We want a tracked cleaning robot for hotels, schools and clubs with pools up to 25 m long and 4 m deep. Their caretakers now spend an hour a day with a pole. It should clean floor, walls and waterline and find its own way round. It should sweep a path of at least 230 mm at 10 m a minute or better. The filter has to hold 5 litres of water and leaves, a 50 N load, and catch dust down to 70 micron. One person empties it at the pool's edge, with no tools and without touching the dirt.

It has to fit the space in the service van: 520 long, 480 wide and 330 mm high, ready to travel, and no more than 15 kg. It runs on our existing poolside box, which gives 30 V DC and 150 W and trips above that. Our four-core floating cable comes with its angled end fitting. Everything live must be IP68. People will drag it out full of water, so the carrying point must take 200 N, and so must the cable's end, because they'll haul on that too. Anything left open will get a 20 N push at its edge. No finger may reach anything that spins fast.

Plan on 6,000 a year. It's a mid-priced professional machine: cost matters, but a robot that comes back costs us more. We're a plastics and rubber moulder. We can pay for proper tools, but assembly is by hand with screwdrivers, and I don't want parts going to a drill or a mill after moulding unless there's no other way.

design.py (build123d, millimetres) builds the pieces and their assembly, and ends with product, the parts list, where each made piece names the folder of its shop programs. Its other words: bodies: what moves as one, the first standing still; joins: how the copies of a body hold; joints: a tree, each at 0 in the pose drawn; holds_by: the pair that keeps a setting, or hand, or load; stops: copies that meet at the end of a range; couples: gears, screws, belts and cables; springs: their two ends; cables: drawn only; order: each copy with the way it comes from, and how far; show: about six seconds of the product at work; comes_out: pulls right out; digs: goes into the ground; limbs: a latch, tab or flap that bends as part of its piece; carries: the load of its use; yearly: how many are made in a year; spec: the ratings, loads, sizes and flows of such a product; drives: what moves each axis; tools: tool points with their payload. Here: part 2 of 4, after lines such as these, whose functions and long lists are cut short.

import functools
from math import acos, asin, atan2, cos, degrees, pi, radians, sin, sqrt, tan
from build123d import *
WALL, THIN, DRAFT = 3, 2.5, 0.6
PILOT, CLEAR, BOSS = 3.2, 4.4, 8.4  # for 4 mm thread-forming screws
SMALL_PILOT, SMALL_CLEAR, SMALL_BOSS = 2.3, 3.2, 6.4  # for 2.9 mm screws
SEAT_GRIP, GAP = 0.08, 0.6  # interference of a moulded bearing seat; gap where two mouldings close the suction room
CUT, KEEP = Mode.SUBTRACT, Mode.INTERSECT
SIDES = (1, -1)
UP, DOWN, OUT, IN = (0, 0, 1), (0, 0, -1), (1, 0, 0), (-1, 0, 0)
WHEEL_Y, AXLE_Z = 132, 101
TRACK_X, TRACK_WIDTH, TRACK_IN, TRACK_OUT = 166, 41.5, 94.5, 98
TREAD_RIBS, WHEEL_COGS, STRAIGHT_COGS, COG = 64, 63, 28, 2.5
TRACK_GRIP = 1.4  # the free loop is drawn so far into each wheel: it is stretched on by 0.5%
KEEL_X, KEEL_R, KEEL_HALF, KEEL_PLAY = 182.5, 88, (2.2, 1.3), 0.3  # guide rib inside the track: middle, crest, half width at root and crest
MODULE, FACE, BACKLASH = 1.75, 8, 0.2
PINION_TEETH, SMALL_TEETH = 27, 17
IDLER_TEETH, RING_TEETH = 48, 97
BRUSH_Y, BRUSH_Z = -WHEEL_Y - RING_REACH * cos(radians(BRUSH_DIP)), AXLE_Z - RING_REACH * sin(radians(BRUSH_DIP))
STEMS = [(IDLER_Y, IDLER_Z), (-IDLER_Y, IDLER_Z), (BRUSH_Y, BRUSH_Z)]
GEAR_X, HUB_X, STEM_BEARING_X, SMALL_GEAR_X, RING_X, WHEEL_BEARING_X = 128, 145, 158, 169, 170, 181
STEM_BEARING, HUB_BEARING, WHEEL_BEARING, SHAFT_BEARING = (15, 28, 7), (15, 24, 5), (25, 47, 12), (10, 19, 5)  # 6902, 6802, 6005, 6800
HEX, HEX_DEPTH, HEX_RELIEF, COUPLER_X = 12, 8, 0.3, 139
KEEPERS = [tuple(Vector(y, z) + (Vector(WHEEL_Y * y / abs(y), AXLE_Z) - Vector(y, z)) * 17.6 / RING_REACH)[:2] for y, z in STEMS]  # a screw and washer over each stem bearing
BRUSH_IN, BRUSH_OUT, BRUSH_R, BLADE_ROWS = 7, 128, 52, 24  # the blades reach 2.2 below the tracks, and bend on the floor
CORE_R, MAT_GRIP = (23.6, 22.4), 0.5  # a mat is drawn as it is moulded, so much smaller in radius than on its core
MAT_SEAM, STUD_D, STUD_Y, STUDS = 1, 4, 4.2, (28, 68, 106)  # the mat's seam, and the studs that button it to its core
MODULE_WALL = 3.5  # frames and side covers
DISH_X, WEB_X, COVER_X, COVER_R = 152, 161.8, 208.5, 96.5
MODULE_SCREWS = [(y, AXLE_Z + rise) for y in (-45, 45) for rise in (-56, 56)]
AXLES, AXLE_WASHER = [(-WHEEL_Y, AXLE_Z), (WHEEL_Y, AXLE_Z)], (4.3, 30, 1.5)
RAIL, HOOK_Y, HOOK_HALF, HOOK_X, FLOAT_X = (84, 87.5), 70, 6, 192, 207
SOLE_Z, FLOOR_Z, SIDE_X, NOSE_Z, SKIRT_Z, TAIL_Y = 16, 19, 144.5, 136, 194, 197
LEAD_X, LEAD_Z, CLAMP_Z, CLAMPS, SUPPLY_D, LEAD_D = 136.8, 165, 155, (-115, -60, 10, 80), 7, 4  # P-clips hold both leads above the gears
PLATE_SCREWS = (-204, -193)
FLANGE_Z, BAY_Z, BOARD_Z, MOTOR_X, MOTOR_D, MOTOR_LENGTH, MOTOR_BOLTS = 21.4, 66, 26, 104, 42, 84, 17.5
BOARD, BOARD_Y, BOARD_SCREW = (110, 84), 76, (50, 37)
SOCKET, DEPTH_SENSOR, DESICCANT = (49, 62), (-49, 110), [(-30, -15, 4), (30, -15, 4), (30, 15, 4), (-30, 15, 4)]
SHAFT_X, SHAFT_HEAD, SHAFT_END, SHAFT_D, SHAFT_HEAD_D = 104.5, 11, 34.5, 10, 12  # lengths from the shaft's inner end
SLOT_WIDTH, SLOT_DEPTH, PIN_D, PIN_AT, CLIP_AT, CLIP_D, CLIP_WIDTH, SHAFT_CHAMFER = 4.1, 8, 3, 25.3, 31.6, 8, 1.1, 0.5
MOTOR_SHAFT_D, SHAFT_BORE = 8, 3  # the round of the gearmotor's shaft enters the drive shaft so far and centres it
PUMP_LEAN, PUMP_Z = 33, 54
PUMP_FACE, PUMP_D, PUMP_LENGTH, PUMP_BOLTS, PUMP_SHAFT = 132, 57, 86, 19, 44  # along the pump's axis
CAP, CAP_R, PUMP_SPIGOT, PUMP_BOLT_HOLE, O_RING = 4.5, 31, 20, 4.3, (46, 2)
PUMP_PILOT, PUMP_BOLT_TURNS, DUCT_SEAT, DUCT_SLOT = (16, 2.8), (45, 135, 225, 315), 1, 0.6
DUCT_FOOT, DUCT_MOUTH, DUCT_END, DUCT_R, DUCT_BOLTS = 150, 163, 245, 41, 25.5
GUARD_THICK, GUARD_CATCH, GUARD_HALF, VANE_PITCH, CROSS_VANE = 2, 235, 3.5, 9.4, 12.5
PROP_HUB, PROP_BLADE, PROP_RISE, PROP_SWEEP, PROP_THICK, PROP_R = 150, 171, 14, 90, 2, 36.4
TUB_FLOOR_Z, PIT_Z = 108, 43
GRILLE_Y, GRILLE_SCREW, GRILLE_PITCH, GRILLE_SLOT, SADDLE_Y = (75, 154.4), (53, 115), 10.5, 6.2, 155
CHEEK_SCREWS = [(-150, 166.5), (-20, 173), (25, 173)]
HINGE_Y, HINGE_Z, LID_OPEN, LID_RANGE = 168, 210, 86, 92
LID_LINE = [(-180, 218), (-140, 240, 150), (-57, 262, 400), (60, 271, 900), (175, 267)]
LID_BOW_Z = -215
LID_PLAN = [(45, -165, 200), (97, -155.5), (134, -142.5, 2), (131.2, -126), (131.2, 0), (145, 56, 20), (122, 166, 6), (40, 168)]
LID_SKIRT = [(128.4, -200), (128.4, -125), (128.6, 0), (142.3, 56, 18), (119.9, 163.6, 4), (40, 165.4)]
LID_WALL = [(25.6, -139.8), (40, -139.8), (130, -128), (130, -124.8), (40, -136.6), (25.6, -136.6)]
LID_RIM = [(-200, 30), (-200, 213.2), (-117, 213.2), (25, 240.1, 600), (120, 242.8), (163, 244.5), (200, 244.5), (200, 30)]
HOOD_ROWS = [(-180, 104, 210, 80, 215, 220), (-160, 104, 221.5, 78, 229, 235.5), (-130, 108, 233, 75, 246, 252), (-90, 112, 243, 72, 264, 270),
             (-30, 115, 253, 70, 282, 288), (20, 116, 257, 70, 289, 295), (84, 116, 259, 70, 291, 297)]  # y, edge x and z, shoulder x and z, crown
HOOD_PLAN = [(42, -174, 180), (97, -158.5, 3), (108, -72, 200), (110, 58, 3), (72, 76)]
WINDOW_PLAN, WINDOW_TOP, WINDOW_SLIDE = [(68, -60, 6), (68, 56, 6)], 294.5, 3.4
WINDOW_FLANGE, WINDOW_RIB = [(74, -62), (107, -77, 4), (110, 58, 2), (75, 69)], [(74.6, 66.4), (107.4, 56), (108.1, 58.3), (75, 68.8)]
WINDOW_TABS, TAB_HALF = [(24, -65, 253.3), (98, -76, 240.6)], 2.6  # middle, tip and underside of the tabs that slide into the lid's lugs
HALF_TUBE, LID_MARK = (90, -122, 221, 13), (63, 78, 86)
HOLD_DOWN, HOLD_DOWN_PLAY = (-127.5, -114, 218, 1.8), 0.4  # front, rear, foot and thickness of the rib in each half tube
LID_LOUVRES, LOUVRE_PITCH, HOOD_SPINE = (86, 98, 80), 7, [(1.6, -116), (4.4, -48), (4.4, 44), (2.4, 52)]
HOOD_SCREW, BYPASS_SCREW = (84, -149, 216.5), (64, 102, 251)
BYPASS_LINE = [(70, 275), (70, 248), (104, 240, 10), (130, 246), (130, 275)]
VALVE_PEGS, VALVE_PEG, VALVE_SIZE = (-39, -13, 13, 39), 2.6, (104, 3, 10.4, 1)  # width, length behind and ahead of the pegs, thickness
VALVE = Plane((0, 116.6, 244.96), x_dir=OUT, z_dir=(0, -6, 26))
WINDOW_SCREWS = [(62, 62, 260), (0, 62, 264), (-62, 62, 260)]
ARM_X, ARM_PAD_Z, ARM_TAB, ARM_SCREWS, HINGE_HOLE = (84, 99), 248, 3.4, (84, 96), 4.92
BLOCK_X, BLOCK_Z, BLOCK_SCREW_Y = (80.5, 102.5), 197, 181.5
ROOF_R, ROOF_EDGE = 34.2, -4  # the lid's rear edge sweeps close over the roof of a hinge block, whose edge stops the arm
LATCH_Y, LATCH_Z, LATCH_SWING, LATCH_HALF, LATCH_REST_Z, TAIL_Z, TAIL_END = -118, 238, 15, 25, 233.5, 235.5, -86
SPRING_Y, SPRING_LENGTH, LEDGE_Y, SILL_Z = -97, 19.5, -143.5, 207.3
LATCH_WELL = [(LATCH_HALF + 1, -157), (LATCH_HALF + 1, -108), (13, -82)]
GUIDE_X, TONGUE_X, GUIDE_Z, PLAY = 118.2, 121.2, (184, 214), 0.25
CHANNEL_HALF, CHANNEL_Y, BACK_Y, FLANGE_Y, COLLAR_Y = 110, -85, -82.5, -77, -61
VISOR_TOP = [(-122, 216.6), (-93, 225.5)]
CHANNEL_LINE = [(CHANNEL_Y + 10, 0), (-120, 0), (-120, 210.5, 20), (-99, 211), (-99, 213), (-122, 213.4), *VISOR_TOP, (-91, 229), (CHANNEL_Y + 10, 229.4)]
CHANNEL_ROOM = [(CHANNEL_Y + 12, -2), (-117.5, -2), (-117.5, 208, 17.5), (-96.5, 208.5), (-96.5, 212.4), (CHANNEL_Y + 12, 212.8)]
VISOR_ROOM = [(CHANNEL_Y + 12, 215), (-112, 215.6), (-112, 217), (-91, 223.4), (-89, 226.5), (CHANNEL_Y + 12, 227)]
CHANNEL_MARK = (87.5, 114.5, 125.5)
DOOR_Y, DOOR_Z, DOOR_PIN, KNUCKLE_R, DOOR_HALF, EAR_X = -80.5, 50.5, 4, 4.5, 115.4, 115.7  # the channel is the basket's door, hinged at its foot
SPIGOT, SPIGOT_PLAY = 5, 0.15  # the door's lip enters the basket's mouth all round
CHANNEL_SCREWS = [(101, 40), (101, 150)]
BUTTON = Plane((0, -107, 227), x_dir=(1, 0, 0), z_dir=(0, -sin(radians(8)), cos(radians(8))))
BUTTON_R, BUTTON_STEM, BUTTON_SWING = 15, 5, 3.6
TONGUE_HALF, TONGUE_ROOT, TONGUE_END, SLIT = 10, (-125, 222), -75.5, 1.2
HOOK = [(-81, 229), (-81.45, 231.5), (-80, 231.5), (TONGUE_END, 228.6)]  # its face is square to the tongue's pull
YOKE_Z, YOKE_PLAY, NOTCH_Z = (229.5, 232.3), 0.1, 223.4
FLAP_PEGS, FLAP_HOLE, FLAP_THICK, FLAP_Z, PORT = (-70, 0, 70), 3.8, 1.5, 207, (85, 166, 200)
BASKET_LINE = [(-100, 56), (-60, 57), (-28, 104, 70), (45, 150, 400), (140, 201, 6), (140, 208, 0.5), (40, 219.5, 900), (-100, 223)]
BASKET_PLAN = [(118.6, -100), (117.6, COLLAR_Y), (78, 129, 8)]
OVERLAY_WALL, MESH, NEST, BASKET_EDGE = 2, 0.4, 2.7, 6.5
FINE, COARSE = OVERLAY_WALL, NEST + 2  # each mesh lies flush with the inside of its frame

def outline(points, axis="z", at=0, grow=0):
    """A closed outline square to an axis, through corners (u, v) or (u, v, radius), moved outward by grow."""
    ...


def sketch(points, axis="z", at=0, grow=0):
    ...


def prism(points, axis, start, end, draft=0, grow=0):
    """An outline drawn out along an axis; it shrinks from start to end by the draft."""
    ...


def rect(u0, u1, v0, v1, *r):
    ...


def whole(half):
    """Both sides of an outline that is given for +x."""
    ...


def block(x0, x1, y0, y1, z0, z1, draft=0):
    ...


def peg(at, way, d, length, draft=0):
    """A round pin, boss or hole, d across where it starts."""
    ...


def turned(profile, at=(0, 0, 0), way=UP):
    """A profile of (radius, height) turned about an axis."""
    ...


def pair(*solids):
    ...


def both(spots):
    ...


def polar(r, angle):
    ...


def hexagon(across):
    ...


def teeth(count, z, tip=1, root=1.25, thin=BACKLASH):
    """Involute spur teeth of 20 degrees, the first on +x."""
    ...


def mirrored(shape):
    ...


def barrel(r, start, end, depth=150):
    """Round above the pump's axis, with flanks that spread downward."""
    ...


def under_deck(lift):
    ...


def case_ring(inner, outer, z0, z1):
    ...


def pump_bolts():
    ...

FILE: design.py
def make_o_ring():
    with BuildPart() as seal:
        Torus((O_RING[0] + O_RING[1]) / 2, O_RING[1] / 2)
    return seal.part


def make_case_seal():
    with BuildPart() as seal:
        add(case_ring(0.2, 2.6, FLOOR_Z, FLOOR_Z + 3))
    return seal.part


def make_main_board():
    with BuildPart() as board:
        with BuildSketch():
            RectangleRounded(*BOARD, 3)
            with GridLocations(2 * BOARD_SCREW[0], 2 * BOARD_SCREW[1], 2, 2):
                Circle(SMALL_CLEAR / 2, mode=CUT)
        extrude(amount=1.6)
    return board.part


def make_desiccant():
    with BuildPart() as bag:
        extrude(sketch(DESICCANT), 10, dir=UP)
        fillet(bag.edges().group_by(Axis.Z)[-1], 3)
    return bag.part


def make_gearmotor():
    with BuildPart() as motor:
        revolve(sketch([(4.1, 0), (MOTOR_D / 2, 0), (MOTOR_D / 2, -32), (19, -32), (19, 10 - MOTOR_LENGTH), (16, 10 - MOTOR_LENGTH), (16, -MOTOR_LENGTH), (0, -MOTOR_LENGTH), (0, -12), (4.1, -12)], "y"), Axis.Z)
        with Locations((0, MOTOR_BOLTS), (0, -MOTOR_BOLTS)):
            Hole(1.5, 7)
    return motor.part


def make_gearmotor_shaft():
    with BuildPart() as shaft:
        add(peg((0, 0, -11.9), UP, MOTOR_SHAFT_D - 0.02, 20.1))
        add([block(-5, 5, s * 2, s * 5, SHAFT_X + SHAFT_BORE - MOTOR_X - 0.2, 9) for s in SIDES], mode=CUT)
    return shaft.part


def make_drive_shaft():
    r, head, c = SHAFT_D / 2, SHAFT_HEAD_D / 2, SHAFT_CHAMFER
    with BuildPart() as shaft:  # 10 k5 for bearing 6800 and its lip seal; groove for a DIN 6799 clip
        revolve(sketch([(0, 0), (head - c, 0), (head, c), (head, SHAFT_HEAD), (r, SHAFT_HEAD), (r, CLIP_AT), (CLIP_D / 2, CLIP_AT), (CLIP_D / 2, CLIP_AT + CLIP_WIDTH),
                        (r, CLIP_AT + CLIP_WIDTH), (r, SHAFT_END - c), (r - c, SHAFT_END), (0, SHAFT_END)], "y"), Axis.Z)
        extrude(sketch(rect(-10, 10, -SLOT_WIDTH / 2, SLOT_WIDTH / 2)), SLOT_DEPTH, dir=UP, mode=CUT)
        add([peg((0, 0, 0), UP, MOTOR_SHAFT_D + 0.02, SHAFT_BORE), peg((-10, 0, PIN_AT), OUT, PIN_D, 20)], mode=CUT)
    return shaft.part


def make_pump_motor():
    pilot, high = PUMP_PILOT[0] / 2, PUMP_PILOT[1]
    with BuildPart() as motor:
        revolve(sketch([(4.1, high), (pilot - 0.3, high), (pilot, high - 0.3), (pilot, 0), (PUMP_D / 2, 0, 2), (PUMP_D / 2, -PUMP_LENGTH, 3), (0, -PUMP_LENGTH), (0, -20), (4.1, -20)], "y"), Axis.Z)
        with Locations(pump_bolts()):
            Hole(2, 11)
    return motor.part


def make_pump_shaft():
    with BuildPart() as shaft:
        add(peg((0, 0, -19.9), UP, 8, PUMP_SHAFT + 19.9))
        add([block(3, 5, -5, 5, PUMP_SHAFT - 10, PUMP_SHAFT), peg((0, 0, PUMP_SHAFT), DOWN, 4, 10)], mode=CUT)
    return shaft.part


def lip_seal(bore, outside, width):
    with BuildPart() as seal:
        revolve(sketch([(bore / 2, 0), (outside / 2, 0), (outside / 2, width), (outside / 2 - 1.2, width), (outside / 2 - 1.2, 1.5), (bore / 2 + 1.2, 1.5), (bore / 2 + 1.2, width - 1), (bore / 2, width - 1)], "y"), Axis.Z)
    return seal.part


def panel_socket(d):
    """Sealed socket with thread M d x 1 on both sides of its collar."""
    r = d / 2
    with BuildPart() as socket:
        revolve(sketch([(0, -12), (r, -12), (r, 0), (r + 3, 0), (r + 3, 3), (r, 3), (r, 12), (0.7 * r, 12), (0.7 * r, 5), (0, 5)], "y"), Axis.Z)
    return socket.part


def make_depth_sensor():
    with BuildPart() as sensor:
        revolve(sketch([(0, -12), (6, -12), (6, 0), (9, 0), (9, 4), (8, 5), (1.6, 5), (1.6, 3), (0, 3)], "y"), Axis.Z)
    return sensor.part


def cable_clamp(d):
    """P-clip round a cable of d; z = 0 lies on the wall at its screw, and the cable runs along x."""
    along, high = LEAD_Z - CLAMP_Z, bay_x(LEAD_Z) - LEAD_X
    with BuildPart() as clamp:
        add([peg((-4, along, high), OUT, d + 2, 8), block(-4, 4, -4, along, 0, 2), block(-4, 4, along - 2, along + 1, 0, high)])
        add([peg((-4, along, high), OUT, d, 8), peg((0, 0, 0), UP, SMALL_CLEAR, 2)], mode=CUT)
    return clamp.part


def angle_plug(d):
    r = d / 2
    with BuildPart() as plug:
        revolve(sketch([(r, 3), (r + 2.5, 3), (r + 2.5, 15), (r + 1, 15), (r + 1, 27, 3), (0, 27), (0, 12.1), (r, 12.1)], "y"), Axis.Z)
        add(peg((0, 0, 20.5), (0, 1, 0), r + 4, 16))
    return plug.part


def helicoid(inner, outer, span):
    """One left-handed blade, which drives the water out as it turns about +z; span gives the section's lower and upper edge from its height."""
    return Solid.make_loft([outline(rect(inner, outer, *span(PROP_BLADE + PROP_RISE * k / 6)), "y").moved(Rot(Z=-PROP_SWEEP * k / 6)) for k in range(7)])


def make_propeller():
    end, top = PUMP_FACE + PUMP_SHAFT, PROP_BLADE + PROP_RISE + PROP_THICK + 0.5
    with BuildPart() as propeller:
        revolve(sketch([(4.35, PROP_HUB), (6.9, PROP_HUB), (7.4, PROP_BLADE + PROP_RISE / 2), (7.3, top), (4.6, top), (4.5, end + 3), (2.15, end + 3), (2.15, end), (4.05, end), (4.05, end - 6)], "y"), Axis.Z)
        add(block(3.05, 4.5, -3, 3, end, end - 6, DRAFT))  # flat
        add([helicoid(6, PROP_R, lambda z: (z, z + PROP_THICK)).moved(Rot(Z=120 * k)) for k in range(3)])
    return propeller.part


def duct_windows():
    return pair(block(36, 42, -GUARD_HALF - 0.3, GUARD_HALF + 0.3, GUARD_CATCH - 4.5, GUARD_CATCH + 0.2))


def make_duct():
    with BuildPart() as duct:
        revolve(sketch([(DUCT_R - 3.6, DUCT_MOUTH), (DUCT_R, DUCT_MOUTH), (DUCT_R - 0.8, DUCT_END), (DUCT_R - 2.8, DUCT_END)], "y"), Axis.Z)
        legs = turned([(DUCT_BOLTS - 5.5, DUCT_FOOT), (DUCT_R - 0.4, DUCT_FOOT), (DUCT_R, DUCT_MOUTH), (DUCT_R - 3.6, DUCT_MOUTH), (DUCT_R - 3.9, DUCT_FOOT + WALL), (DUCT_BOLTS - 5.5, DUCT_FOOT + WALL)])
        add(legs & block(-50, 50, -11, 11, DUCT_MOUTH, DUCT_FOOT, 3))
        add([peg((s * DUCT_BOLTS, 0, DUCT_FOOT), UP, CLEAR, WALL) for s in SIDES] + duct_windows(), mode=CUT)
        with BuildSketch(Plane.XY.offset(DUCT_FOOT)):  # the cap's bosses centre the duct, one in a round seat and one in a slot
            with Locations((DUCT_BOLTS, 0)):
                Circle((BOSS - 0.1) / 2)
            with Locations((-DUCT_BOLTS, 0)):
                SlotCenterToCenter(DUCT_SLOT, BOSS - 0.1)
        extrude(amount=DUCT_SEAT, mode=CUT)
    return duct.part


def guard_notches():
    return pair(block(38, 42, -GUARD_HALF - 0.1, GUARD_HALF + 0.1, GUARD_CATCH, DUCT_END + GUARD_THICK, -DRAFT))


def make_outlet_guard():
    """Vanes under 8 apart and two cross vanes keep fingers from the propeller, 60 below, and straighten the jet; two hooks hold it in the duct."""
    bore, top = DUCT_R - 2.8, DUCT_END + GUARD_THICK
    hook = [(36.2, DUCT_END), (38, DUCT_END), (38, GUARD_CATCH), (38.8, GUARD_CATCH), (38.8, GUARD_CATCH - 0.8), (37.4, GUARD_CATCH - 4), (36.4, GUARD_CATCH - 4)]
    with BuildPart() as guard:
        revolve(sketch(rect(bore, bore + 2, DUCT_END, top), "y"), Axis.Z)
        for vane in [rect(VANE_PITCH * k - 0.8, VANE_PITCH * k + 0.8, -45, 45) for k in range(-3, 4)] + [rect(-45, 45, s * CROSS_VANE - 0.8, s * CROSS_VANE + 0.8) for s in SIDES]:
            add(prism(vane, "z", DUCT_END, DUCT_END - 6, 1.5) & peg((0, 0, DUCT_END), DOWN, 2 * bore - 0.3, 6, 3))
            add(prism(vane, "z", DUCT_END, top) & peg((0, 0, DUCT_END), UP, 2 * bore + 1, GUARD_THICK))
        add(pair(block(35.6, 38.6, -8, 8, DUCT_END, top), prism(hook, "y", -4, 4) & block(30, 42, -GUARD_HALF, GUARD_HALF, DUCT_END, GUARD_CATCH - 5, DRAFT)))
        add(guard_notches(), mode=CUT)
    return guard.part


def grille_skin(grow):
    arch = lambda y: whole([(47.2, TUB_FLOOR_Z - 50), (46, PUMP_Z + 55 + y * tan(radians(PUMP_LEAN)), 44)])
    front, rear = GRILLE_Y
    vault = Solid.make_loft([outline(arch(y), "y", y, grow) for y in (front - 5, rear + 5)], True)
    return vault & block(-60, 60, front - grow, rear - min(grow, 0) * 3, TUB_FLOOR_Z + min(grow, 0), 230, DRAFT)


def make_grille():
    x, y = GRILLE_SCREW
    with BuildPart() as grille:
        add(grille_skin(0))
        extrude(sketch(rect(-x - 6, x + 6, y - 8, y + 8, 5), at=TUB_FLOOR_Z), THIN, dir=UP)
        add([grille_skin(-THIN), barrel(34.5, 80, 140)], mode=CUT)
        for j in range(7):  # slots too narrow for a finger
            y0, y1 = 80 + GRILLE_PITCH * j, 80 + GRILLE_PITCH * j + GRILLE_SLOT
            add([block(17.5 * i - 16.2, 17.5 * i - 1.3, y0, y1, 125, 230, -DRAFT) for i in range(-1, 3)] + pair(block(37, 48, y0, y1, TUB_FLOOR_Z + 6, 230, -DRAFT)), mode=CUT)
        add([peg((*p, TUB_FLOOR_Z), UP, SMALL_CLEAR, THIN) for p in both([GRILLE_SCREW])], mode=CUT)
    return grille.part


def make_roller():
    with BuildPart() as roller:
        revolve(sketch([(0, -9.2), (2.45, -9.2), (2.5, -6.1), (3, -6.1), (3.1, -1.2), (7.6, -1.2), (7.7, -6), (9.8, -6), (10, 0), (9.8, 6), (7.7, 6), (7.6, 1.2), (3.1, 1.2), (3, 6.1), (2.5, 6.1), (2.45, 9.2), (0, 9.2)], "y"), Axis.Z)
        add([peg((0, 0, 0), way, 1.9, 10, -1) for way in (UP, DOWN)], mode=CUT)
    return roller.part


# ---------------------------------------------------------------- gears
def make_pinion():
    web = SHAFT_X + PIN_AT + PIN_D / 2 - GEAR_X
    with BuildPart() as pinion:
        extrude(teeth(PINION_TEETH, 0), FACE, dir=UP)
        add([turned([(8, z0), (19.2, z0), (19.1, z1), (8.1, z1)]) for z0, z1 in ((0, web), (FACE, web + 2.6))], mode=CUT)
        extrude(sketch(rect(-10.5, 10.5, -3.8, 3.8, 1.5)), web, dir=UP)
        extrude(sketch(rect(-8.3, 8.3, -1.55, 1.55)), web, dir=UP, mode=CUT)  # slot for the 3 x 16 pin
        Hole(SHAFT_D / 2 + 0.05)
    return pinion.part


def make_transmission_wheel():
    top = HUB_X - GEAR_X
    floor = top - HEX_DEPTH - HEX_RELIEF
    with BuildPart() as wheel:
        extrude(teeth(IDLER_TEETH, 0), FACE, dir=UP)
        add([turned([(9.6, z0), (37.6, z0), (37.5, z1), (9.6, z1)]) for z0, z1 in ((0, 2.6), (FACE, 5.4))], mode=CUT)
        add(turned([(0, 0), (9.75, 0), (9.6, top - 0.8), (8.9, top - 0.8), (8.9, top), (0, top)]))  # the hub bears on the inner ring of bearing 6802
        add([turned([(4.1, 0), (7.2, 0), (7.1, floor - WALL), (4.2, floor - WALL)]), prism(hexagon(HEX + 0.15), "z", floor, top, -DRAFT), peg((0, 0, 0), UP, PILOT, top)], mode=CUT)
    return wheel.part


def stem_gear(hub_x, journal):
    """A 17-tooth gear whose stem ends in a hexagon inside the hub at hub_x; z = 0 is the outer bearing's inner face."""
    bore, _, width = STEM_BEARING
    hub, gear = hub_x - STEM_BEARING_X, SMALL_GEAR_X - STEM_BEARING_X
    with BuildPart() as stem:
        extrude(teeth(SMALL_TEETH, gear), FACE, dir=UP)
        add([peg((0, 0, gear), DOWN, 19.3, gear - width, 1), peg((0, 0, 0), UP, bore, width), prism(hexagon(HEX), "z", hub - HEX_DEPTH, hub + HEX_RELIEF, -DRAFT)])
        add(peg((0, 0, 0), DOWN, bore, -hub - HEX_RELIEF) if journal else peg((0, 0, 0), DOWN, bore - 0.4, -hub - HEX_RELIEF, DRAFT))
        add(turned([(0, hub - 9), (CLEAR / 2 + 0.1, hub - 9), (CLEAR / 2 - 0.05, hub + 1.5), (CLEAR / 2, hub + 3), (4.1, hub + 3), (4.4, width + 2), (6.4, width + 2), (6.5, gear + 2.6), (10.3, gear + 2.6), (10.4, gear + FACE), (0, gear + FACE)]), mode=CUT)
    return stem.part


def make_wheel_pinion():
    return stem_gear(HUB_X, True)


def make_stem_spacer():
    """Between the inner rings of a transmission's two bearings."""
    start = HUB_X + HUB_BEARING[2]
    with BuildPart() as spacer:
        revolve(sketch([(7.55, start), (8.9, start), (9.6, STEM_BEARING_X), (7.65, STEM_BEARING_X)], "y"), Axis.Z)
    return spacer.part


def make_brush_gear():
    return stem_gear(COUPLER_X, False)


# ---------------------------------------------------------------- track module
def wheel_windows():
    """Grooves in the bearing's seat, through which the mould forms the backs of the three barbs."""
    return [block(19, 24.4, -4.2, 4.2, FACE - 1, WHEEL_BEARING_X - RING_X + WHEEL_BEARING[2] + 0.1, DRAFT).moved(Rot(Z=20 + 120 * k)) for k in range(3)]


def keel_section(middle, play=0):
    """The track's guide rib as (radius, height); with play, its groove in a wheel."""
    root, crest = (half + play for half in KEEL_HALF)
    return [(KEEL_R - 2 * play, middle - crest), (TRACK_IN + 0.5, middle - root), (TRACK_IN + 0.5, middle + root), (KEEL_R - 2 * play, middle + crest)]


def make_wheel():
    """Cogged rim with a groove for the track's rib, ribbed web and inner gear ring"""
    seat, width = WHEEL_BEARING[1] - SEAT_GRIP, WHEEL_BEARING[2]
    hub, root, step = WHEEL_BEARING_X - RING_X, TRACK_IN - COG - 0.25, 360 / WHEEL_COGS
    ledge = KEEL_X - RING_X + 4.5
    cogs = [polar(r, step * (k + share)) for k in range(WHEEL_COGS) for r, share in ((TRACK_IN - 0.05, -0.3), (root, -0.2), (root, 0.2), (TRACK_IN - 0.05, 0.3))]
    with BuildPart() as wheel:
        add([peg((0, 0, FACE), DOWN, 2 * root - 1.5, FACE, DRAFT), prism(cogs, "z", FACE, 36, DRAFT)])
        extrude(teeth(RING_TEETH, 0, 1.25, 0.85, -BACKLASH), FACE, dir=UP, mode=CUT)
        add(turned([(seat / 2 + 3.1, hub), (KEEL_R - 3, hub), (KEEL_R - 2.9, ledge), (root - 2.3, ledge), (root - 2, 36), (0, 36), (0, hub + width), (seat / 2 + 2.9, hub + width)]), mode=CUT)
        add([prism([(seat / 2 + 2, hub - 1), (root - 1, hub - 1), (root - 1, 32), (seat / 2 + 2, hub + width - 1)], "y", -2, 2).moved(Rot(Z=40 * k)) & block(20, 100, -1.1, 1.1, hub - 1, 33, DRAFT).moved(Rot(Z=40 * k)) for k in range(9)])
        add(turned([(0, 0), (21, 0), (21, hub), (seat / 2, hub), (seat / 2, hub + 7.5), (seat / 2 + 0.5, hub + width), (0, hub + width)]), mode=CUT)  # seat of bearing 6005
        barb = [(r, hub + width + rise) for r, rise in ((23, -1), (26.1, -1), (26, 2.6), (24, 2.6), (23, 0.7))]
        add([prism(barb, "y", -3.5, 3.5).moved(Rot(Z=20 + 120 * k)) for k in range(3)])
        add([*wheel_windows(), turned(keel_section(KEEL_X - RING_X, KEEL_PLAY))], mode=CUT)
    return wheel.part


def on_track(run, r):
    """The point at a run along the band's inner face, from the top of the front wheel rearward, at radius r; run 1 is once round."""
    straight, bend, end = 2 * WHEEL_Y, pi * TRACK_IN, WHEEL_Y - TRACK_GRIP
    s = run % 1 * 2 * (straight + bend)
    side, s = (1, s) if s < straight + bend else (-1, s - straight - bend)
    u, v = ((s / WHEEL_Y - 1) * end, r) if s < straight else (end + r * sin((s - straight) / TRACK_IN), r * cos((s - straight) / TRACK_IN))
    return side * u, side * v


def make_track():
    """Its cogs engage both wheels, and its guide rib runs in their grooves."""
    count, mm, end = WHEEL_COGS + 2 * STRAIGHT_COGS, 1 / (4 * WHEEL_Y + 2 * pi * TRACK_IN), WHEEL_Y - TRACK_GRIP
    with BuildPart() as track:
        with BuildSketch():
            SlotCenterToCenter(2 * end, 2 * TRACK_OUT)
            SlotCenterToCenter(2 * end, 2 * TRACK_IN, mode=CUT)
            add([sketch([on_track(k / TREAD_RIBS + s * mm, r) for s, r in ((2.2, TRACK_OUT - 1), (1.1, AXLE_Z), (-1.1, AXLE_Z), (-2.2, TRACK_OUT - 1))]) for k in range(TREAD_RIBS)])
            add([sketch([on_track(k / count + s * mm, r) for s, r in ((2.7, TRACK_IN + 0.5), (-2.7, TRACK_IN + 0.5), (-1.5, TRACK_IN - COG), (1.5, TRACK_IN - COG))]) for k in range(count)])
        extrude(amount=TRACK_WIDTH)
        keel = keel_section(KEEL_X - TRACK_X)
        half = [Solid.revolve(sketch(keel, "y").moved(Rot(Z=-90)), 180, Axis.Z).moved(Pos(end, 0)), prism(keel, "x", -end, end)]
        add([solid.moved(Rot(Z=turn)) for solid in half for turn in (0, 180)])
    return track.part


def dish(y, grow):
    """The bowl behind a wheel."""
    edge = WEB_X + MODULE_WALL - min(grow, 0) / 10
    return turned([(0, DISH_X - grow), (81 + grow * 0.4, DISH_X - grow), (93 + grow, DISH_X + 9 - grow * 0.5), (96 + grow, edge), (0, edge)], (0, y, AXLE_Z), OUT)


def rail_slots():
    """The cover's hooks catch at the ends of these; with the track peeled off they are pressed back through them."""
    return [prism(rect(y - HOOK_HALF - 0.5, y + HOOK_HALF + 0.5, AXLE_Z + s * (RAIL[0] - 1.5), AXLE_Z + s * (RAIL[1] + 1.5)), "x", WEB_X, HOOK_X, DRAFT) for y in (-HOOK_Y, HOOK_Y) for s in SIDES]


@functools.cache
def make_right_frame():
    """Inner half of the track module, with stub axles and rails"""
    axle, _, width = WHEEL_BEARING
    seat, end = WHEEL_BEARING_X, WHEEL_BEARING_X + width
    with BuildPart() as frame:
        extrude(sketch(rect(-100, 100, AXLE_Z - RAIL[1], AXLE_Z + RAIL[1]), "x", WEB_X), MODULE_WALL, dir=OUT)
        add([prism(rect(-86, 86, AXLE_Z + s * RAIL[0], AXLE_Z + s * RAIL[1]), "x", WEB_X + MODULE_WALL, 202, DRAFT) for s in SIDES])  # rails under the track
        add(prism(rect(-1.7, 1.7, AXLE_Z - 25, AXLE_Z + 25), "x", WEB_X + MODULE_WALL, HOOK_X, DRAFT))  # blade for the float
        add([dish(y, 0) for y, z in AXLES])
        add([dish(y, -MODULE_WALL) for y, z in AXLES] + rail_slots(), mode=CUT)
        for y, z in AXLES:  # socket and stub axle, 25 for bearing 6005
            add(turned([(0, DISH_X), (29, DISH_X), (28.7, 172.5), (15.2, 172.5), (15, seat), (axle / 2, seat), (axle / 2, end - 0.5), (axle / 2 - 0.5, end), (0, end)], (0, y, z), OUT))
            add(turned([(0, DISH_X), (26.6, DISH_X), (26.1, DISH_X + 0.5), (25.85, 169.6), (12.2, 169.6), (12, seat - 2.5), (9.7, seat - 2.5), (9.5, end - WALL), (BOSS / 2 + 0.1, end - WALL), (BOSS / 2, seat),
                        (PILOT / 2 + 0.06, seat), (PILOT / 2 - 0.06, end - WALL / 2), (PILOT / 2, end), (0, end)], (0, y, z), OUT), mode=CUT)
        add([peg((DISH_X - 1, *p), OUT, d, 20, -DRAFT) for spots, d in ((STEMS, 35), (KEEPERS, 10.6), (CHEEK_SCREWS[:1], 10)) for p in spots], mode=CUT)
        add([peg((WEB_X, *p), OUT, CLEAR, MODULE_WALL) for p in MODULE_SCREWS], mode=CUT)
    return frame.part


def make_left_frame():
    return mirrored(make_right_frame())


def cover_skin(drop):
    """The domed cover, with its sunken panel, lowered by drop; z = 0 is its inner edge."""
    profile = [(0, -6), (COVER_R - drop + 0.2, -6), (COVER_R - drop, 2 - drop * 0.7), (76, 6.6 - drop, 90), (54 + drop * 0.5, 7.6 - drop, 4), (50.5 + drop * 0.5, 4 - drop), (0, 4.6 - drop)]
    end = Solid.revolve(sketch(profile, "y").moved(Rot(Z=-90)), 180, Axis.Z).moved(Pos(WHEEL_Y, 0))
    middle = prism(profile[1:-1] + [profile[-1]] + [(-p[0], *p[1:]) for p in profile[-2:0:-1]], "x", -WHEEL_Y, WHEEL_Y)
    return middle.fuse(end, end.moved(Rot(Z=180)))


def make_side_cover():
    foot, catch = WHEEL_BEARING_X + WHEEL_BEARING[2] + AXLE_WASHER[2] - COVER_X, HOOK_X - COVER_X
    hook = [(RAIL[0] + out, z) for out, z in ((-2.8, 3), (8.5, 2), (8.5, -0.3), (0, -0.3), (0, catch), (1.1, catch), (1.1, catch - 1), (-0.7, catch - 5), (-2.3, catch - 5))]
    with BuildPart() as cover:
        add(cover_skin(0))
        add([cover_skin(MODULE_WALL), block(-250, 250, -110, 110, -10, -0.3)], mode=CUT)
        add([(prism(hook, "x", x - 7, x + 7) & block(x - HOOK_HALF, x + HOOK_HALF, 70, 100, 3, -25, DRAFT)).moved(Rot(Z=turn)) for x in (-HOOK_Y, HOOK_Y) for turn in (0, 180)])  # hooks
        add([turned([(12.4, 3), (15, 3), (14.8, foot), (12.6, foot)], (y, 0, 0)) for y, z in AXLES])  # these stand on the axle washers
    return cover.part


# ---------------------------------------------------------------- brushes
def core_r(x):
    return CORE_R[0] + (CORE_R[1] - CORE_R[0]) * (x - BRUSH_IN) / (BRUSH_OUT - BRUSH_IN)


def coupler_keys(gap):
    return [block(17, 25, -3 - gap, 3 + gap, BRUSH_OUT, BRUSH_OUT - 8 - gap, 1).moved(Rot(Z=90 * k)) for k in range(4)]


def core_bore(x):
    return 19.3 + 1.1 * (x - 15) / (BRUSH_OUT - 15)


def stud_holes(length=30):
    return [peg((15, s * STUD_Y, z), OUT, STUD_D, length) for s in SIDES for z in STUDS]


def make_brush_core():
    """Tube under the mat, with holes for its studs, a bearing at its inner end and keyways at its outer"""
    _, seat, width = STEM_BEARING
    start = BRUSH_IN - 2
    with BuildPart() as core:
        revolve(sketch([(seat / 2 + 0.5, start), (seat / 2 + 2.4, start), (seat / 2 + 2.6, start + width + 0.5), (21, start + width + 0.5), (21.1, start), (27, start), (27, BRUSH_IN), (CORE_R[0], BRUSH_IN),
                        (CORE_R[1], BRUSH_OUT), (core_bore(BRUSH_OUT), BRUSH_OUT), (core_bore(start + width + 3), start + width + 3), (11.4, start + width + 3), (12, start + width + 0.5), (seat / 2, start + width + 0.5), (seat / 2, start + 4.8), (seat / 2 + 0.05, start + 1.6)], "y"), Axis.Z)
        add(coupler_keys(0.1) + stud_holes(), mode=CUT)
    return core.part


def make_brush_coupler():
    floor = COUPLER_X - HEX_DEPTH
    with BuildPart() as coupler:
        revolve(sketch([(PILOT / 2 - 0.1, floor - 15), (4.1, floor - 15), (4.3, BRUSH_OUT), (17.7, BRUSH_OUT), (17.9, BRUSH_OUT - 12), (20.31, BRUSH_OUT - 12), (20.43, BRUSH_OUT), (27, BRUSH_OUT), (27, floor),
                        (9.6, floor), (9.5, COUPLER_X), (PILOT / 2 + 0.15, COUPLER_X)], "y"), Axis.Z)
        add([key & turned([(19, 100), (CORE_R[1] - 0.3, 100), (CORE_R[1], BRUSH_OUT), (19, BRUSH_OUT)]) for key in coupler_keys(0)])
        add(prism(hexagon(HEX + 0.15), "z", floor - HEX_RELIEF, COUPLER_X, -DRAFT), mode=CUT)
    return coupler.part


def make_brush_spacer():
    """Lets the stem's screw clamp the bearing's inner ring"""
    with BuildPart() as spacer:
        revolve(sketch([(7.55, COUPLER_X), (9.6, COUPLER_X), (9.4, STEM_BEARING_X), (7.35, STEM_BEARING_X)], "y"), Axis.Z)
    return spacer.part

def make_brush_mat():
    """Rows of blades whose gaps run in a wave."""
    pitch, gap, wave, tip = 42, 8, 15, BRUSH_R - MAT_GRIP
    blades = []
    for row in range(1, BLADE_ROWS):  # the seam takes the place of one row, so that a thumb reaches its studs
        shift = wave * sin(4 * pi * row / BLADE_ROWS)
        for k in range(-1, 4):
            start, end = max(BRUSH_IN + shift + k * pitch + gap / 2, BRUSH_IN), min(BRUSH_IN + shift + (k + 1) * pitch - gap / 2, BRUSH_OUT)
            if end - start > 5:
                blades.append(prism([(24, -1.1), (tip, -0.8), (tip, 0.8), (24, 1.1)], "z", start, end).moved(Rot(Z=360 * row / BLADE_ROWS)))
    with BuildPart() as mat:
        revolve(sketch([(core_r(BRUSH_IN) - MAT_GRIP, BRUSH_IN), (25.6, BRUSH_IN), (24.9, BRUSH_OUT), (core_r(BRUSH_OUT) - MAT_GRIP, BRUSH_OUT)], "y"), Axis.Z)
        add(blades)
        for z in STUDS:
            back = sqrt(core_bore(z - 3) ** 2 - (STUD_Y + STUD_D / 2 + 0.7) ** 2)  # the head lies against the core's bore
            stud = [(0, -2.4), (STUD_D / 2 - 0.5, -2.4), (STUD_D / 2 + 0.7, -0.6), (STUD_D / 2 + 0.7, 0), (STUD_D / 2, 0), (STUD_D / 2, 23 - back), (0, 23 - back)]
            add([turned(stud, (back, s * STUD_Y, z), OUT) for s in SIDES])
        add(block(15, 30, -MAT_SEAM / 2, MAT_SEAM / 2, 0, BRUSH_OUT + 1), mode=CUT)
    return mat.part


def make_centre_plate():
    bore, _, width = STEM_BEARING
    top = NOSE_Z - WALL
    shape = [(-209, top), (-187, top), (-146, 91, 20), (-160, 20, 22), (-209, 30, 22)]
    with BuildPart() as plate:
        add(pair(prism(shape, "x", 0, 3.5, 1)))
        add(pair(prism(shape, "x", 3.6, 1.2, 1, -THIN)), mode=CUT)
        add(pair(turned([(0, 0), (9.6, 0), (9.5, BRUSH_IN - 1.5), (bore / 2, BRUSH_IN - 1.5), (bore / 2, BRUSH_IN + width - 2), (bore / 2 - 0.5, BRUSH_IN + width - 1.5), (0, BRUSH_IN + width - 1.5)], (0, BRUSH_Y, BRUSH_Z), OUT)))
        add(pair(peg((1.2, BRUSH_Y, BRUSH_Z), OUT, 10.4, 12, -DRAFT)), mode=CUT)
        add([peg((0, y, top), DOWN, BOSS, 13) for y in PLATE_SCREWS])
        add([peg((0, y, top), DOWN, PILOT, 10.5) for y in PLATE_SCREWS], mode=CUT)
    return plate.part


# ---------------------------------------------------------------- lid
@functools.cache
def under_lid(depth):
    """All that lies deeper than depth under the lid's top."""
    face = sketch([(-180, 150), *LID_LINE, (175, 150)], "x", 0, -depth)
    bow = Axis((0, 0, LID_BOW_Z), (0, 1, 0))
    return Solid.revolve(face.rotate(bow, -28), 56, bow)


@functools.cache
def under_hood(depth):
    sections = []
    for y, edge, low, shoulder, high, crown in HOOD_ROWS:
        a, b, c = Vector(edge, y, low - depth * 1.1), Vector(shoulder - depth * 0.2, y, high - depth), Vector(edge, y, 190)
        other = lambda p: Vector(-p.X, p.Y, p.Z)
        sections.append(Wire([Edge.make_line(c, a), Edge.make_line(a, b), Edge.make_three_point_arc(b, (0, y, crown - depth), other(b)), Edge.make_line(other(b), other(a)), Edge.make_line(other(a), other(c)), Edge.make_line(other(c), c)]))
    return Solid.make_loft(sections)


def lid_rib(x0, x1, y0, y1, z):
    return block(x0, x1, y0, y1, 275, z, DRAFT) & under_lid(1)


def half_tube(x, y, z, d):
    return (peg((x, y, z), UP, d, 30, -DRAFT) - peg((x, y, z), UP, d - 3.6, 30, DRAFT)) & lid_rib(x - d, x + d, y - d, y + 0.6, z)


def hold_down(front, rear, foot, thick):
    """Its foot follows the canister's visor, and keeps the canister on its seat against the suction."""
    x, (low, high) = HALF_TUBE[0], VISOR_TOP
    visor = prism([(low[0], 200), low, high, (high[0], 200)], "x", 0, CHANNEL_HALF)
    return (block(x - thick / 2, x + thick / 2, front, rear, foot, 250, -DRAFT) & under_lid(1)) - visor.moved(Pos(Z=HOLD_DOWN_PLAY))


def lugs(gap=0):
    return [block(x - TAB_HALF - 2.5 - gap, x + TAB_HALF + 2.5 + gap, y - 2.8, y + WINDOW_SLIDE - 0.2 + gap, 275, z - THIN, DRAFT) for x, y, z in both(WINDOW_TABS)]


def over_lugs(top=280):
    """The room of the window's tabs, open to the top of the lid for the mould."""
    return [block(x - TAB_HALF - 0.2, x + TAB_HALF + 0.2, y - 0.2, y + WINDOW_SLIDE, z - 0.1, top, -DRAFT) for x, y, z in both(WINDOW_TABS)]


def make_lid():
    (mark, mark_front, mark_rear), (inner, outer, first) = LID_MARK, LID_LOUVRES
    with BuildPart() as lid:
        add(under_lid(0) & prism(whole(LID_PLAN), "z", 210, 280, DRAFT, 0.3))
        add(under_lid(THIN) & prism(whole(LID_SKIRT), "z", 200, 280, DRAFT, 0.4), mode=CUT)
        add(pair((prism(LID_WALL, "z", 255, 212, DRAFT, 0.1) & under_lid(1)) - under_deck(4 + GAP)))  # this wall shuts on the rim of the tub
        add(pair(lid_rib(sum(ARM_X) / 2 - 1.2, sum(ARM_X) / 2 + 1.2, 72, 130, ARM_PAD_Z), lid_rib(127.8, 131, -10, 112, 236) & prism(whole(LID_PLAN), "z", 210, 280, grow=-1)))
        add(pair(lid_rib(35, 38.4, -160, -63, 217) & prism([(-162, 218), (-135, 218), (-62, 257), (-62, 280), (-162, 280)], "x", 0, 50), lid_rib(LATCH_HALF + 0.6, LATCH_HALF + 4.2, -128, -108, 232)))
        add(pair(half_tube(*HALF_TUBE), hold_down(*HOLD_DOWN)))
        add(prism(LID_RIM, "x", -180, 180), mode=CUT)
        add(pair(block(mark - 1.2, mark + 1.2, mark_front, mark_rear, 255, 275, 1) & under_lid(THIN - 0.7)), mode=CUT)
        add(pair(*[block(inner, outer, y, y + LOUVRE_PITCH / 2, 255, 275, -2) - under_lid(0.6) for y in range(first, first + 7 * LOUVRE_PITCH, LOUVRE_PITCH)]), mode=CUT)  # blind louvres
        add([peg((x, y, ARM_PAD_Z), UP, BOSS, 20, -DRAFT) & under_lid(1) for x in (sum(ARM_X) / 2, -sum(ARM_X) / 2) for y in ARM_SCREWS])
        add([peg((x, y, z + 2), UP, SMALL_BOSS, 20, -DRAFT) & under_lid(1) for x, y, z in both([BYPASS_SCREW])] + [peg(p, UP, 11, 20, -1) & under_lid(1) for p in both([HOOD_SCREW])])
        add([lug & under_lid(1) for lug in lugs()])
        add(over_lugs(), mode=CUT)
        add([prism(whole(WINDOW_PLAN), "z", 240, 280, grow=0.8), block(-52, 52, 87, 88.5, 250, 280),
             prism(whole(LATCH_WELL), "z", 215, 280), block(-35.3, 35.3, LATCH_Y - 2.05, LATCH_Y + 2.05, LATCH_Z - 2.05, 280)], mode=CUT)
        add([peg((x, y, z + 2), UP, 7, 20, -1) for x, y, z in both([HOOD_SCREW])] + [peg(p, UP, SMALL_CLEAR, 3) for p in both([HOOD_SCREW])] + [peg(p, UP, CLEAR, 12) for p in WINDOW_SCREWS], mode=CUT)
        add([peg((x, y, ARM_PAD_Z), UP, PILOT, 11.2) for x in (sum(ARM_X) / 2, -sum(ARM_X) / 2) for y in ARM_SCREWS] + [peg((x, y, z + 2), UP, SMALL_PILOT, 8.5) for x, y, z in both([BYPASS_SCREW])], mode=CUT)
    return lid.part


def hood_skin(grow):
    tail = prism([(-200, 200), (90, 200), (78, 268), (56, 300), (-200, 300)], "x", -130, 130, grow=grow)
    return under_hood(-grow * 1.08) & prism(whole(HOOD_PLAN), "z", 205, 305, 1.5, grow + 0.6) & tail


def make_hood():
    stop = LATCH_Z + (TAIL_END - LATCH_Y) * sin(radians(LATCH_SWING)) + (TAIL_Z - LATCH_Z) * cos(radians(LATCH_SWING))
    inside = hood_skin(-1)
    with BuildPart() as hood:
        add([hood_skin(0), under_hood(-0.8) & prism(whole(HOOD_SPINE), "z", 245, 305, DRAFT)])
        add(hood_skin(-THIN).fuse(block(-80, 80, -150, 50, 190, 212)), mode=CUT)
        add([peg((x, y, z + 4), UP, BOSS, 35, -DRAFT) & inside for x, y, z in WINDOW_SCREWS])
        add((prism(whole(LATCH_WELL), "z", 225, 280, -DRAFT, 1.3) - prism(whole(LATCH_WELL), "z", 225, 280, DRAFT, 0.1)) & inside)  # keeps the room under the hood from the suction room
        add(under_lid(0), mode=CUT)
        add([peg((x, y, z + 2), UP, SMALL_BOSS, 20, -DRAFT) & inside for x, y, z in both([HOOD_SCREW])])
        add([rib & inside for rib in [block(-LATCH_HALF, LATCH_HALF, -156.4, -153.6, LATCH_REST_Z, 245, -DRAFT), block(-9, 9, TAIL_END - 1.5, TAIL_END + 0.5, stop, 280, -DRAFT),
                                      peg((0, SPRING_Y, TAIL_Z + SPRING_LENGTH), UP, 8.5, 20, -DRAFT), *pair(block(LATCH_HALF + 1.5, LATCH_HALF + 8, LATCH_Y - 0.9, LATCH_Y + 0.9, LATCH_Z + 2.05, 270, -DRAFT))]])
        add(peg((0, SPRING_Y, TAIL_Z + SPRING_LENGTH), DOWN, 6, 3, 5))
        add(peg((0, SPRING_Y, TAIL_Z + SPRING_LENGTH - 3), UP, 2.6, 11, 0.5), mode=CUT)
        add(prism(rect(-LATCH_HALF - 0.6, LATCH_HALF + 0.6, -153.6, -126.5), "z", 225, 280), mode=CUT)
        add(pair(prism([(5, -42, 3), (60, -34, 12), (62, 42, 10), (9, 42, 3)], "z", 270, 310)), mode=CUT)
        add([block(8 * k - 2, 8 * k + 2, 63, 71, 270, 310) - inside for k in range(-6, 7)], mode=CUT)  # blind louvres
        add([peg((x, y, z + 2), UP, SMALL_PILOT, 8.6) for x, y, z in both([HOOD_SCREW])] + [peg((x, y, z), UP, PILOT, 285 - z) for x, y, z in WINDOW_SCREWS], mode=CUT)
    return hood.part


def window_bump(grow):
    front, (x, y, r) = WINDOW_PLAN
    return under_hood(3.1 - grow * 1.08) & prism(whole([front, (x, y - WINDOW_SLIDE, r)]), "z", 235, WINDOW_TOP + grow, 2, grow + 0.8)


def make_window():
    with BuildPart() as window:
        add([window_bump(0), under_lid(THIN) & prism(whole(WINDOW_FLANGE), "z", 225, 280)])
        add([under_lid(THIN + 2), window_bump(-2), *lugs(0.2)], mode=CUT)
        add((prism(whole(WINDOW_RIB), "z", 270, 240, DRAFT) & under_lid(THIN + 1)) - under_lid(THIN + 5))
        add([peg(p, UP, 9, 6) & under_lid(THIN + 1) for p in WINDOW_SCREWS])
        add([block(x - TAB_HALF, x + TAB_HALF, y, y + 5.2, z, z + 8, -DRAFT) & under_lid(THIN) for x, y, z in both(WINDOW_TABS)])
        add([peg(p, UP, CLEAR, 8) for p in WINDOW_SCREWS], mode=CUT)
    return window.part


def bypass_skin(grow):
    return prism(rect(-56, 56, 79, 122, 3), "z", 275, 236, 1, grow + 0.1) & prism(BYPASS_LINE, "x", -70, 70, grow=grow)


def make_bypass():
    """Its rim lies against the lid; trapped air leaves by its slots and the slit in the lid."""
    x, y, z = BYPASS_SCREW
    with BuildPart() as bypass:
        add(bypass_skin(0) & under_lid(THIN))
        extrude(sketch(rect(-x - 5, x + 5, y - 5, y + 5, 4), at=z), 2, dir=UP)
        add(bypass_skin(-2), mode=CUT)
        add([peg(VALVE.origin + Vector(at, 0, -1), UP, VALVE_PEG, 4.5) for at in VALVE_PEGS])
        add([block(a, a + 22, b, b + 2.2, 230, 255) for a in (-50, -24, 2, 28) for b in (107.6, 111.4)] + [peg(p, UP, SMALL_CLEAR, 2) for p in both([BYPASS_SCREW])], mode=CUT)
    return bypass.part


def make_air_flap():
    """Air lifts it; the pump's suction draws it shut over the slots"""
    width, behind, ahead, thick = VALVE_SIZE
    with BuildPart() as flap:
        with BuildSketch():
            with Locations((0, (behind - ahead) / 2)):
                RectangleRounded(width, behind + ahead, 1)
            with Locations([(x, 0) for x in VALVE_PEGS]):
                Circle(VALVE_PEG / 2 - 0.1, mode=CUT)
        extrude(amount=thick)
    return flap.part


def arm_line():
    """The swan neck, seen from the side; its last stretch stands upright when the lid is fully open."""
    neck = lambda run, rise: tuple(Vector(HINGE_Y, HINGE_Z) + Vector(run, rise).rotate(Axis.Z, LID_RANGE - 90))[:2]
    return [(78, ARM_PAD_Z), (78, ARM_PAD_Z - ARM_TAB), (102, ARM_PAD_Z - ARM_TAB), (108, 205, 22), (*neck(-36, -16), 20), (*neck(-3, -5.6), 6), (*neck(5.6, -5.6), 5.5), (*neck(5.6, 5.6), 5.4), (*neck(-2, 5.6), 6),
            neck(-28, ROOF_EDGE), (*neck(-39, ROOF_EDGE), 3), (129, ARM_PAD_Z)]


def under_tab():
    return prism([(70, ARM_PAD_Z - ARM_TAB), (102, ARM_PAD_Z - ARM_TAB), (104.3, ARM_PAD_Z - 19), (70, ARM_PAD_Z - 19)], "x", ARM_X[0], ARM_X[1] - THIN, DRAFT, 0.12)


@functools.cache
def make_right_arm():
    inner, outer = ARM_X
    with BuildPart() as arm:
        add(prism(arm_line(), "x", inner, outer, DRAFT))
        add(prism([(78, ARM_PAD_Z - 1), (78, ARM_PAD_Z - 7), (106, ARM_PAD_Z - 18), (104, ARM_PAD_Z - 1)], "x", inner, outer, DRAFT))  # gusset of the tab
        add([prism([(104, ARM_PAD_Z), *arm_line()[3:]], "x", inner, outer - THIN, DRAFT, -2.4), under_tab()], mode=CUT)
        add(peg((outer - 1, HINGE_Y, HINGE_Z), IN, 10.4, outer - inner - 1, DRAFT))
        add([peg((inner, HINGE_Y, HINGE_Z), OUT, 5.15, 20, -DRAFT)] + [peg((sum(ARM_X) / 2, y, ARM_PAD_Z + 1), DOWN, CLEAR, ARM_TAB + 1.5) for y in ARM_SCREWS], mode=CUT)
    return arm.part


def make_left_arm():
    return mirrored(make_right_arm())


def hinge_rooms():
    """The room of the arm, open to the front, and the room round the screw's boss, open to the rear."""
    half, roof = (BLOCK_X[1] - BLOCK_X[0]) / 2 - WALL, HINGE_Z - BLOCK_Z + ROOF_R
    front = [prism(rect(-half, half, WALL, roof - WALL), "y", -8, 6, DRAFT), prism(rect(-half, half, WALL, roof + 2), "y", -8, ROOF_EDGE, DRAFT), prism(rect(-2.4, 2.4, WALL + 0.3, 10.6), "y", 5, 9.4, DRAFT)]
    return front, [prism([(-half, WALL), (-4.4, WALL), (-4.4, 13), (4.4, 13), (4.4, WALL), (half, WALL), (half, roof), (-half, roof)], "y", 19, 9, DRAFT)]


def make_hinge_block():
    """Shuts its pocket in the tub's wall; z = 0 is its foot, x = 0 its middle and y = 0 the hinge. The rear cheeks lean on the pocket when the lid is pushed against its stop."""
    half, pin, y = (BLOCK_X[1] - BLOCK_X[0]) / 2, HINGE_Z - BLOCK_Z, BLOCK_SCREW_Y - HINGE_Y
    roof, (front, rear) = pin + ROOF_R, hinge_rooms()
    with BuildPart() as hinge:
        add(prism([(-8, 0), (18.8, 0), (18.8, 27), (9, roof - 1.4), (0, roof - 0.1), (-8, roof + 0.1)], "x", -15, 15))
        add(prism(whole([(half, -2), (half + 0.55, 50)]), "y", -8, 19, DRAFT), mode=KEEP)
        add([*front, *rear, peg((-half - 1, 0, pin), OUT, HINGE_HOLE, 2 * half + 2), peg((0, y, 0), UP, PILOT + 0.1, 10.5, DRAFT)], mode=CUT)
    return hinge.part


LATCH_CHEEK = [(-153, 238.5), (-128, 252), (-126, 245.5), (-112, 242.5, 3), (-111, 233), (-121, 232.5), (-134, 228), (-137.5, 214), (-137, 195), (-139.5, 189.7), (-142.4, 189.7),
               (LEDGE_Y - 2.7, 196.9), (LEDGE_Y - 2.7, 198.3), (LEDGE_Y + 0.7, 195.9), (LEDGE_Y + 0.7, 205), (-145, 216), (-150, 230), (-155.5, 231), (-155.5, LATCH_REST_Z), (-153, LATCH_REST_Z)]


def make_latch():
    with BuildPart() as latch:
        add(pair(prism(LATCH_CHEEK, "x", LATCH_HALF - 4.2, LATCH_HALF)))
        add([block(-21.5, 21.5, -170, -100, 240, 185, -DRAFT), block(-21.5, 21.5, -170, -100, 240, 260, -DRAFT)], mode=CUT)
        add(prism([(-153, 238.5), (-128, 252), (-127.3, 249.5), (-153, 235.7)], "x", -LATCH_HALF, LATCH_HALF))  # button
        add(block(-22.6, 22.6, -143.2, -140.6, 242.6, 206.8, DRAFT))  # web that closes the notch in the rim of the tub
        add(pair(prism([(-141.5, 226), (-128.5, 238), (-128.5, 250), (-141.5, 243)], "x", 0, 20) & block(8, 10.2, -150, -120, 251, 220, DRAFT)))  # ribs under the button
        extrude(sketch(whole([(23, -121), (23, -111.5), (11, TAIL_END)]), at=TAIL_Z - THIN), THIN, dir=UP)  # tail
        add(peg((0, SPRING_Y, TAIL_Z), UP, 6, 2.5, 5))
        add([peg((-30, LATCH_Y, LATCH_Z), OUT, 4.2, 60), peg((0, SPRING_Y, TAIL_Z - THIN), UP, 2.4, 6)], mode=CUT)
    return latch.part


def make_latch_spring():
    return ring(6.4, 8, SPRING_LENGTH)


# ---------------------------------------------------------------- canister
def channel_skin(line, grow):
    return prism(line, "x", -120, 120) & prism(whole([(CHANNEL_HALF + 0.2, CHANNEL_Y + 15), (CHANNEL_HALF - 0.5, -122.5, 16)]), "z", -5, 240, grow=grow)


def button_pocket():
    line = [(-74, 215.4), (-127.5, 216.3), (-127.5, 218.3), (-122.3, 222.6), (-97, 226.2), (-74, 226.6)]
    return prism(line, "x", -20, 20) & prism(whole([(17.9, -74), (17.3, -129.5, 16.8)]), "z", 200, 240)


def tongue_slits(top=240):
    """The openings that free the button's tongue on both sides, and the hole for the button's stem."""
    low = 217
    well = peg((0, BUTTON.origin.Y, low), UP, 2 * BUTTON_R + 1.6, top - low, -DRAFT) - block(-TONGUE_HALF, TONGUE_HALF, -130, -70, low, top, DRAFT)
    return [*well.solids(), *pair(block(TONGUE_HALF, TONGUE_HALF + SLIT, TONGUE_ROOT[0], TONGUE_END + 1, low, top, -DRAFT)), peg((0, BUTTON.origin.Y, low), UP, BUTTON_STEM + 0.1, top - low)]


def make_channel():
    """The button sits on a tongue of the visor, whose hook holds the door shut."""
    pad = [(CHANNEL_Y, 213.7), (-132, 214.2), (-132, 217.4), (-123, 224.75, 6), (-93, 228.95), (CHANNEL_Y, 229.05)]
    x, low, high = CHANNEL_MARK
    with BuildPart() as channel:
        add(channel_skin(CHANNEL_LINE, 0) - block(-20, 20, -100, 0, 226, 240))
        add(pair(*[prism(rect(x - 1.3, x + 1.3, 96, 213.8), "y", -97, -124, DRAFT) & prism([(-97, 96), (-119, 96), (-123, 150), (-123, 200), (-121, 214), (-97, 214)], "x", 0, 120) for x in (52, 96)]))
        add(prism(pad, "x", -30, 30) & prism(whole([(20.4, CHANNEL_Y), (19.8, -132, 19)]), "z", 200, 240))
        add([channel_skin(CHANNEL_ROOM, -THIN), channel_skin(VISOR_ROOM, -THIN) - block(-20, 20, -130, 0, 200, 240), block(-130, 130, CHANNEL_Y, 0, -10, 250), block(-130, 130, -130, 0, -10, FLOOR_Z)], mode=CUT)
        add(prism([(CHANNEL_Y, 225), (CHANNEL_Y, HOOK[0][1]), *HOOK, (TONGUE_END, 225)], "x", -TONGUE_HALF - 0.5, TONGUE_HALF + 0.5))
        add([button_pocket(), *tongue_slits()], mode=CUT)
        add(pair(prism(rect(CHANNEL_HALF - 1, GUIDE_X - 1, 58, 168), "y", CHANNEL_Y, CHANNEL_Y - THIN), prism(rect(GUIDE_X - 2.8, GUIDE_X, 58, 168), "y", CHANNEL_Y, -108, DRAFT)))  # guide fins
        add(pair(prism(rect(x - 1.6, x + 1.6, low, high, 1.5), "y", -120, -120.6, 10)))
        for x, z in both(CHANNEL_SCREWS):
            add(peg((x, CHANNEL_Y, z), (0, -1, 0), SMALL_BOSS - 0.4, 36, -DRAFT) & channel_skin(CHANNEL_LINE, -1))
            add(peg((x, CHANNEL_Y, z), (0, -1, 0), SMALL_PILOT, 24), mode=CUT)
    return channel.part


def make_button():
    face = Plane((0, 0, 0), x_dir=OUT, z_dir=BUTTON.z_dir).location
    with BuildPart() as button:
        add(turned([(0, 0), (BUTTON_R, 0), (BUTTON_R - 0.8, THIN, 1.2), (0, THIN)], way=BUTTON.z_dir))
        add(peg((0, 0, 1), DOWN, BUTTON_STEM, 3))
        add([block(-17, 17, y - 0.8, y + 0.8, 1.8, 4, -10).moved(face) for y in (-5, 5)], mode=CUT)
    return button.part


def tongue_notch():
    return block(-TONGUE_HALF - 0.6, TONGUE_HALF + 0.6, CHANNEL_Y - 1, BACK_Y + THIN + 1, NOTCH_Z, 235)


def barb_windows():
    """Openings beside the flap's pegs, through which the mould forms the backs of their barbs."""
    return [block(x - 1.2, x + 1.2, CHANNEL_Y, BACK_Y + FLAP_THICK, FLAP_Z - 4.2, FLAP_Z + 4.2) for x in FLAP_PEGS]


def make_channel_back():
    """Plate that shuts the basket's mouth, with its lip, the knuckles of the hinge, the port and the barbed pegs of the non-return flap"""
    half, low, high = PORT
    neck, foot = BACK_Y + FLAP_THICK, DOOR_Z - KNUCKLE_R
    barb = [(neck + run, FLAP_Z + rise) for run, rise in ((0, -2.6), (0.5, -2.6), (2.5, -1), (2.5, 1), (0.5, 2.6), (0, 2.6))]
    plate = [(CHANNEL_HALF, FLOOR_Z), (CHANNEL_HALF, foot), (DOOR_HALF, foot), (DOOR_HALF, 221, 2), (CHANNEL_HALF, 221), (CHANNEL_HALF, 229)]
    knuckle = [(BACK_Y, foot), (DOOR_Y + KNUCKLE_R, foot + 0.1, 4.2), (DOOR_Y + KNUCKLE_R, DOOR_Z + KNUCKLE_R - 0.1, 4.2), (BACK_Y, DOOR_Z + KNUCKLE_R)]
    with BuildPart() as back:
        extrude(sketch(whole(plate), "y", CHANNEL_Y), BACK_Y - CHANNEL_Y, dir=(0, 1, 0))
        add((basket_skin(COARSE + SPIGOT_PLAY) & block(-120, 120, BACK_Y, BACK_Y + SPIGOT, 40, 230)) - prism(rect(-111.2, 111.2, 63.4, 215.6, 1), "y", BACK_Y, BACK_Y + SPIGOT, -1))
        add(pair(prism(knuckle, "x", 100, 120) & prism(rect(GUIDE_X - 16, DOOR_HALF, 40, 60), "y", BACK_Y, -70, DRAFT)))
        add([*barb_windows(), tongue_notch(), *pair(peg((DOOR_HALF, DOOR_Y, DOOR_Z), IN, DOOR_PIN - 0.08, 15))], mode=CUT)
        add([peg((x, CHANNEL_Y, FLAP_Z), (0, 1, 0), 4, neck + 0.5 - CHANNEL_Y) for x in FLAP_PEGS] + [prism(barb, "x", x - 1.2, x + 1.2) for x in FLAP_PEGS])
        add([prism(rect(-half, half, low, high, 5), "y", CHANNEL_Y, BACK_Y)] + [peg((x, BACK_Y, z), (0, -1, 0), SMALL_CLEAR, 3) for x, z in both(CHANNEL_SCREWS)], mode=CUT)
    return back.part


def make_flap():
    half, low, high = PORT
    with BuildPart() as flap:
        with BuildSketch():
            with Locations((0, (low - 4 + FLAP_Z + 6) / 2 - FLAP_Z)):
                RectangleRounded(2 * half + 8, FLAP_Z + 6 - low + 4, 4)
            with Locations([(x, 0) for x in FLAP_PEGS]):
                Circle(FLAP_HOLE / 2, mode=CUT)
        extrude(amount=FLAP_THICK)
    return flap.part


@functools.cache
def basket_skin(depth):
    skin = (prism(BASKET_LINE, "x", -130, 130, grow=-depth) & prism(whole(BASKET_PLAN), "z", 40, 240, grow=-depth)).solid()
    shoulders = [e for e in skin.edges() if e.center().Z > 204 and abs(e.center().X) > 70 and e.bounding_box().size.Y > 12]
    return skin.fillet(BASKET_EDGE - depth, shoulders) if depth < BASKET_EDGE else skin
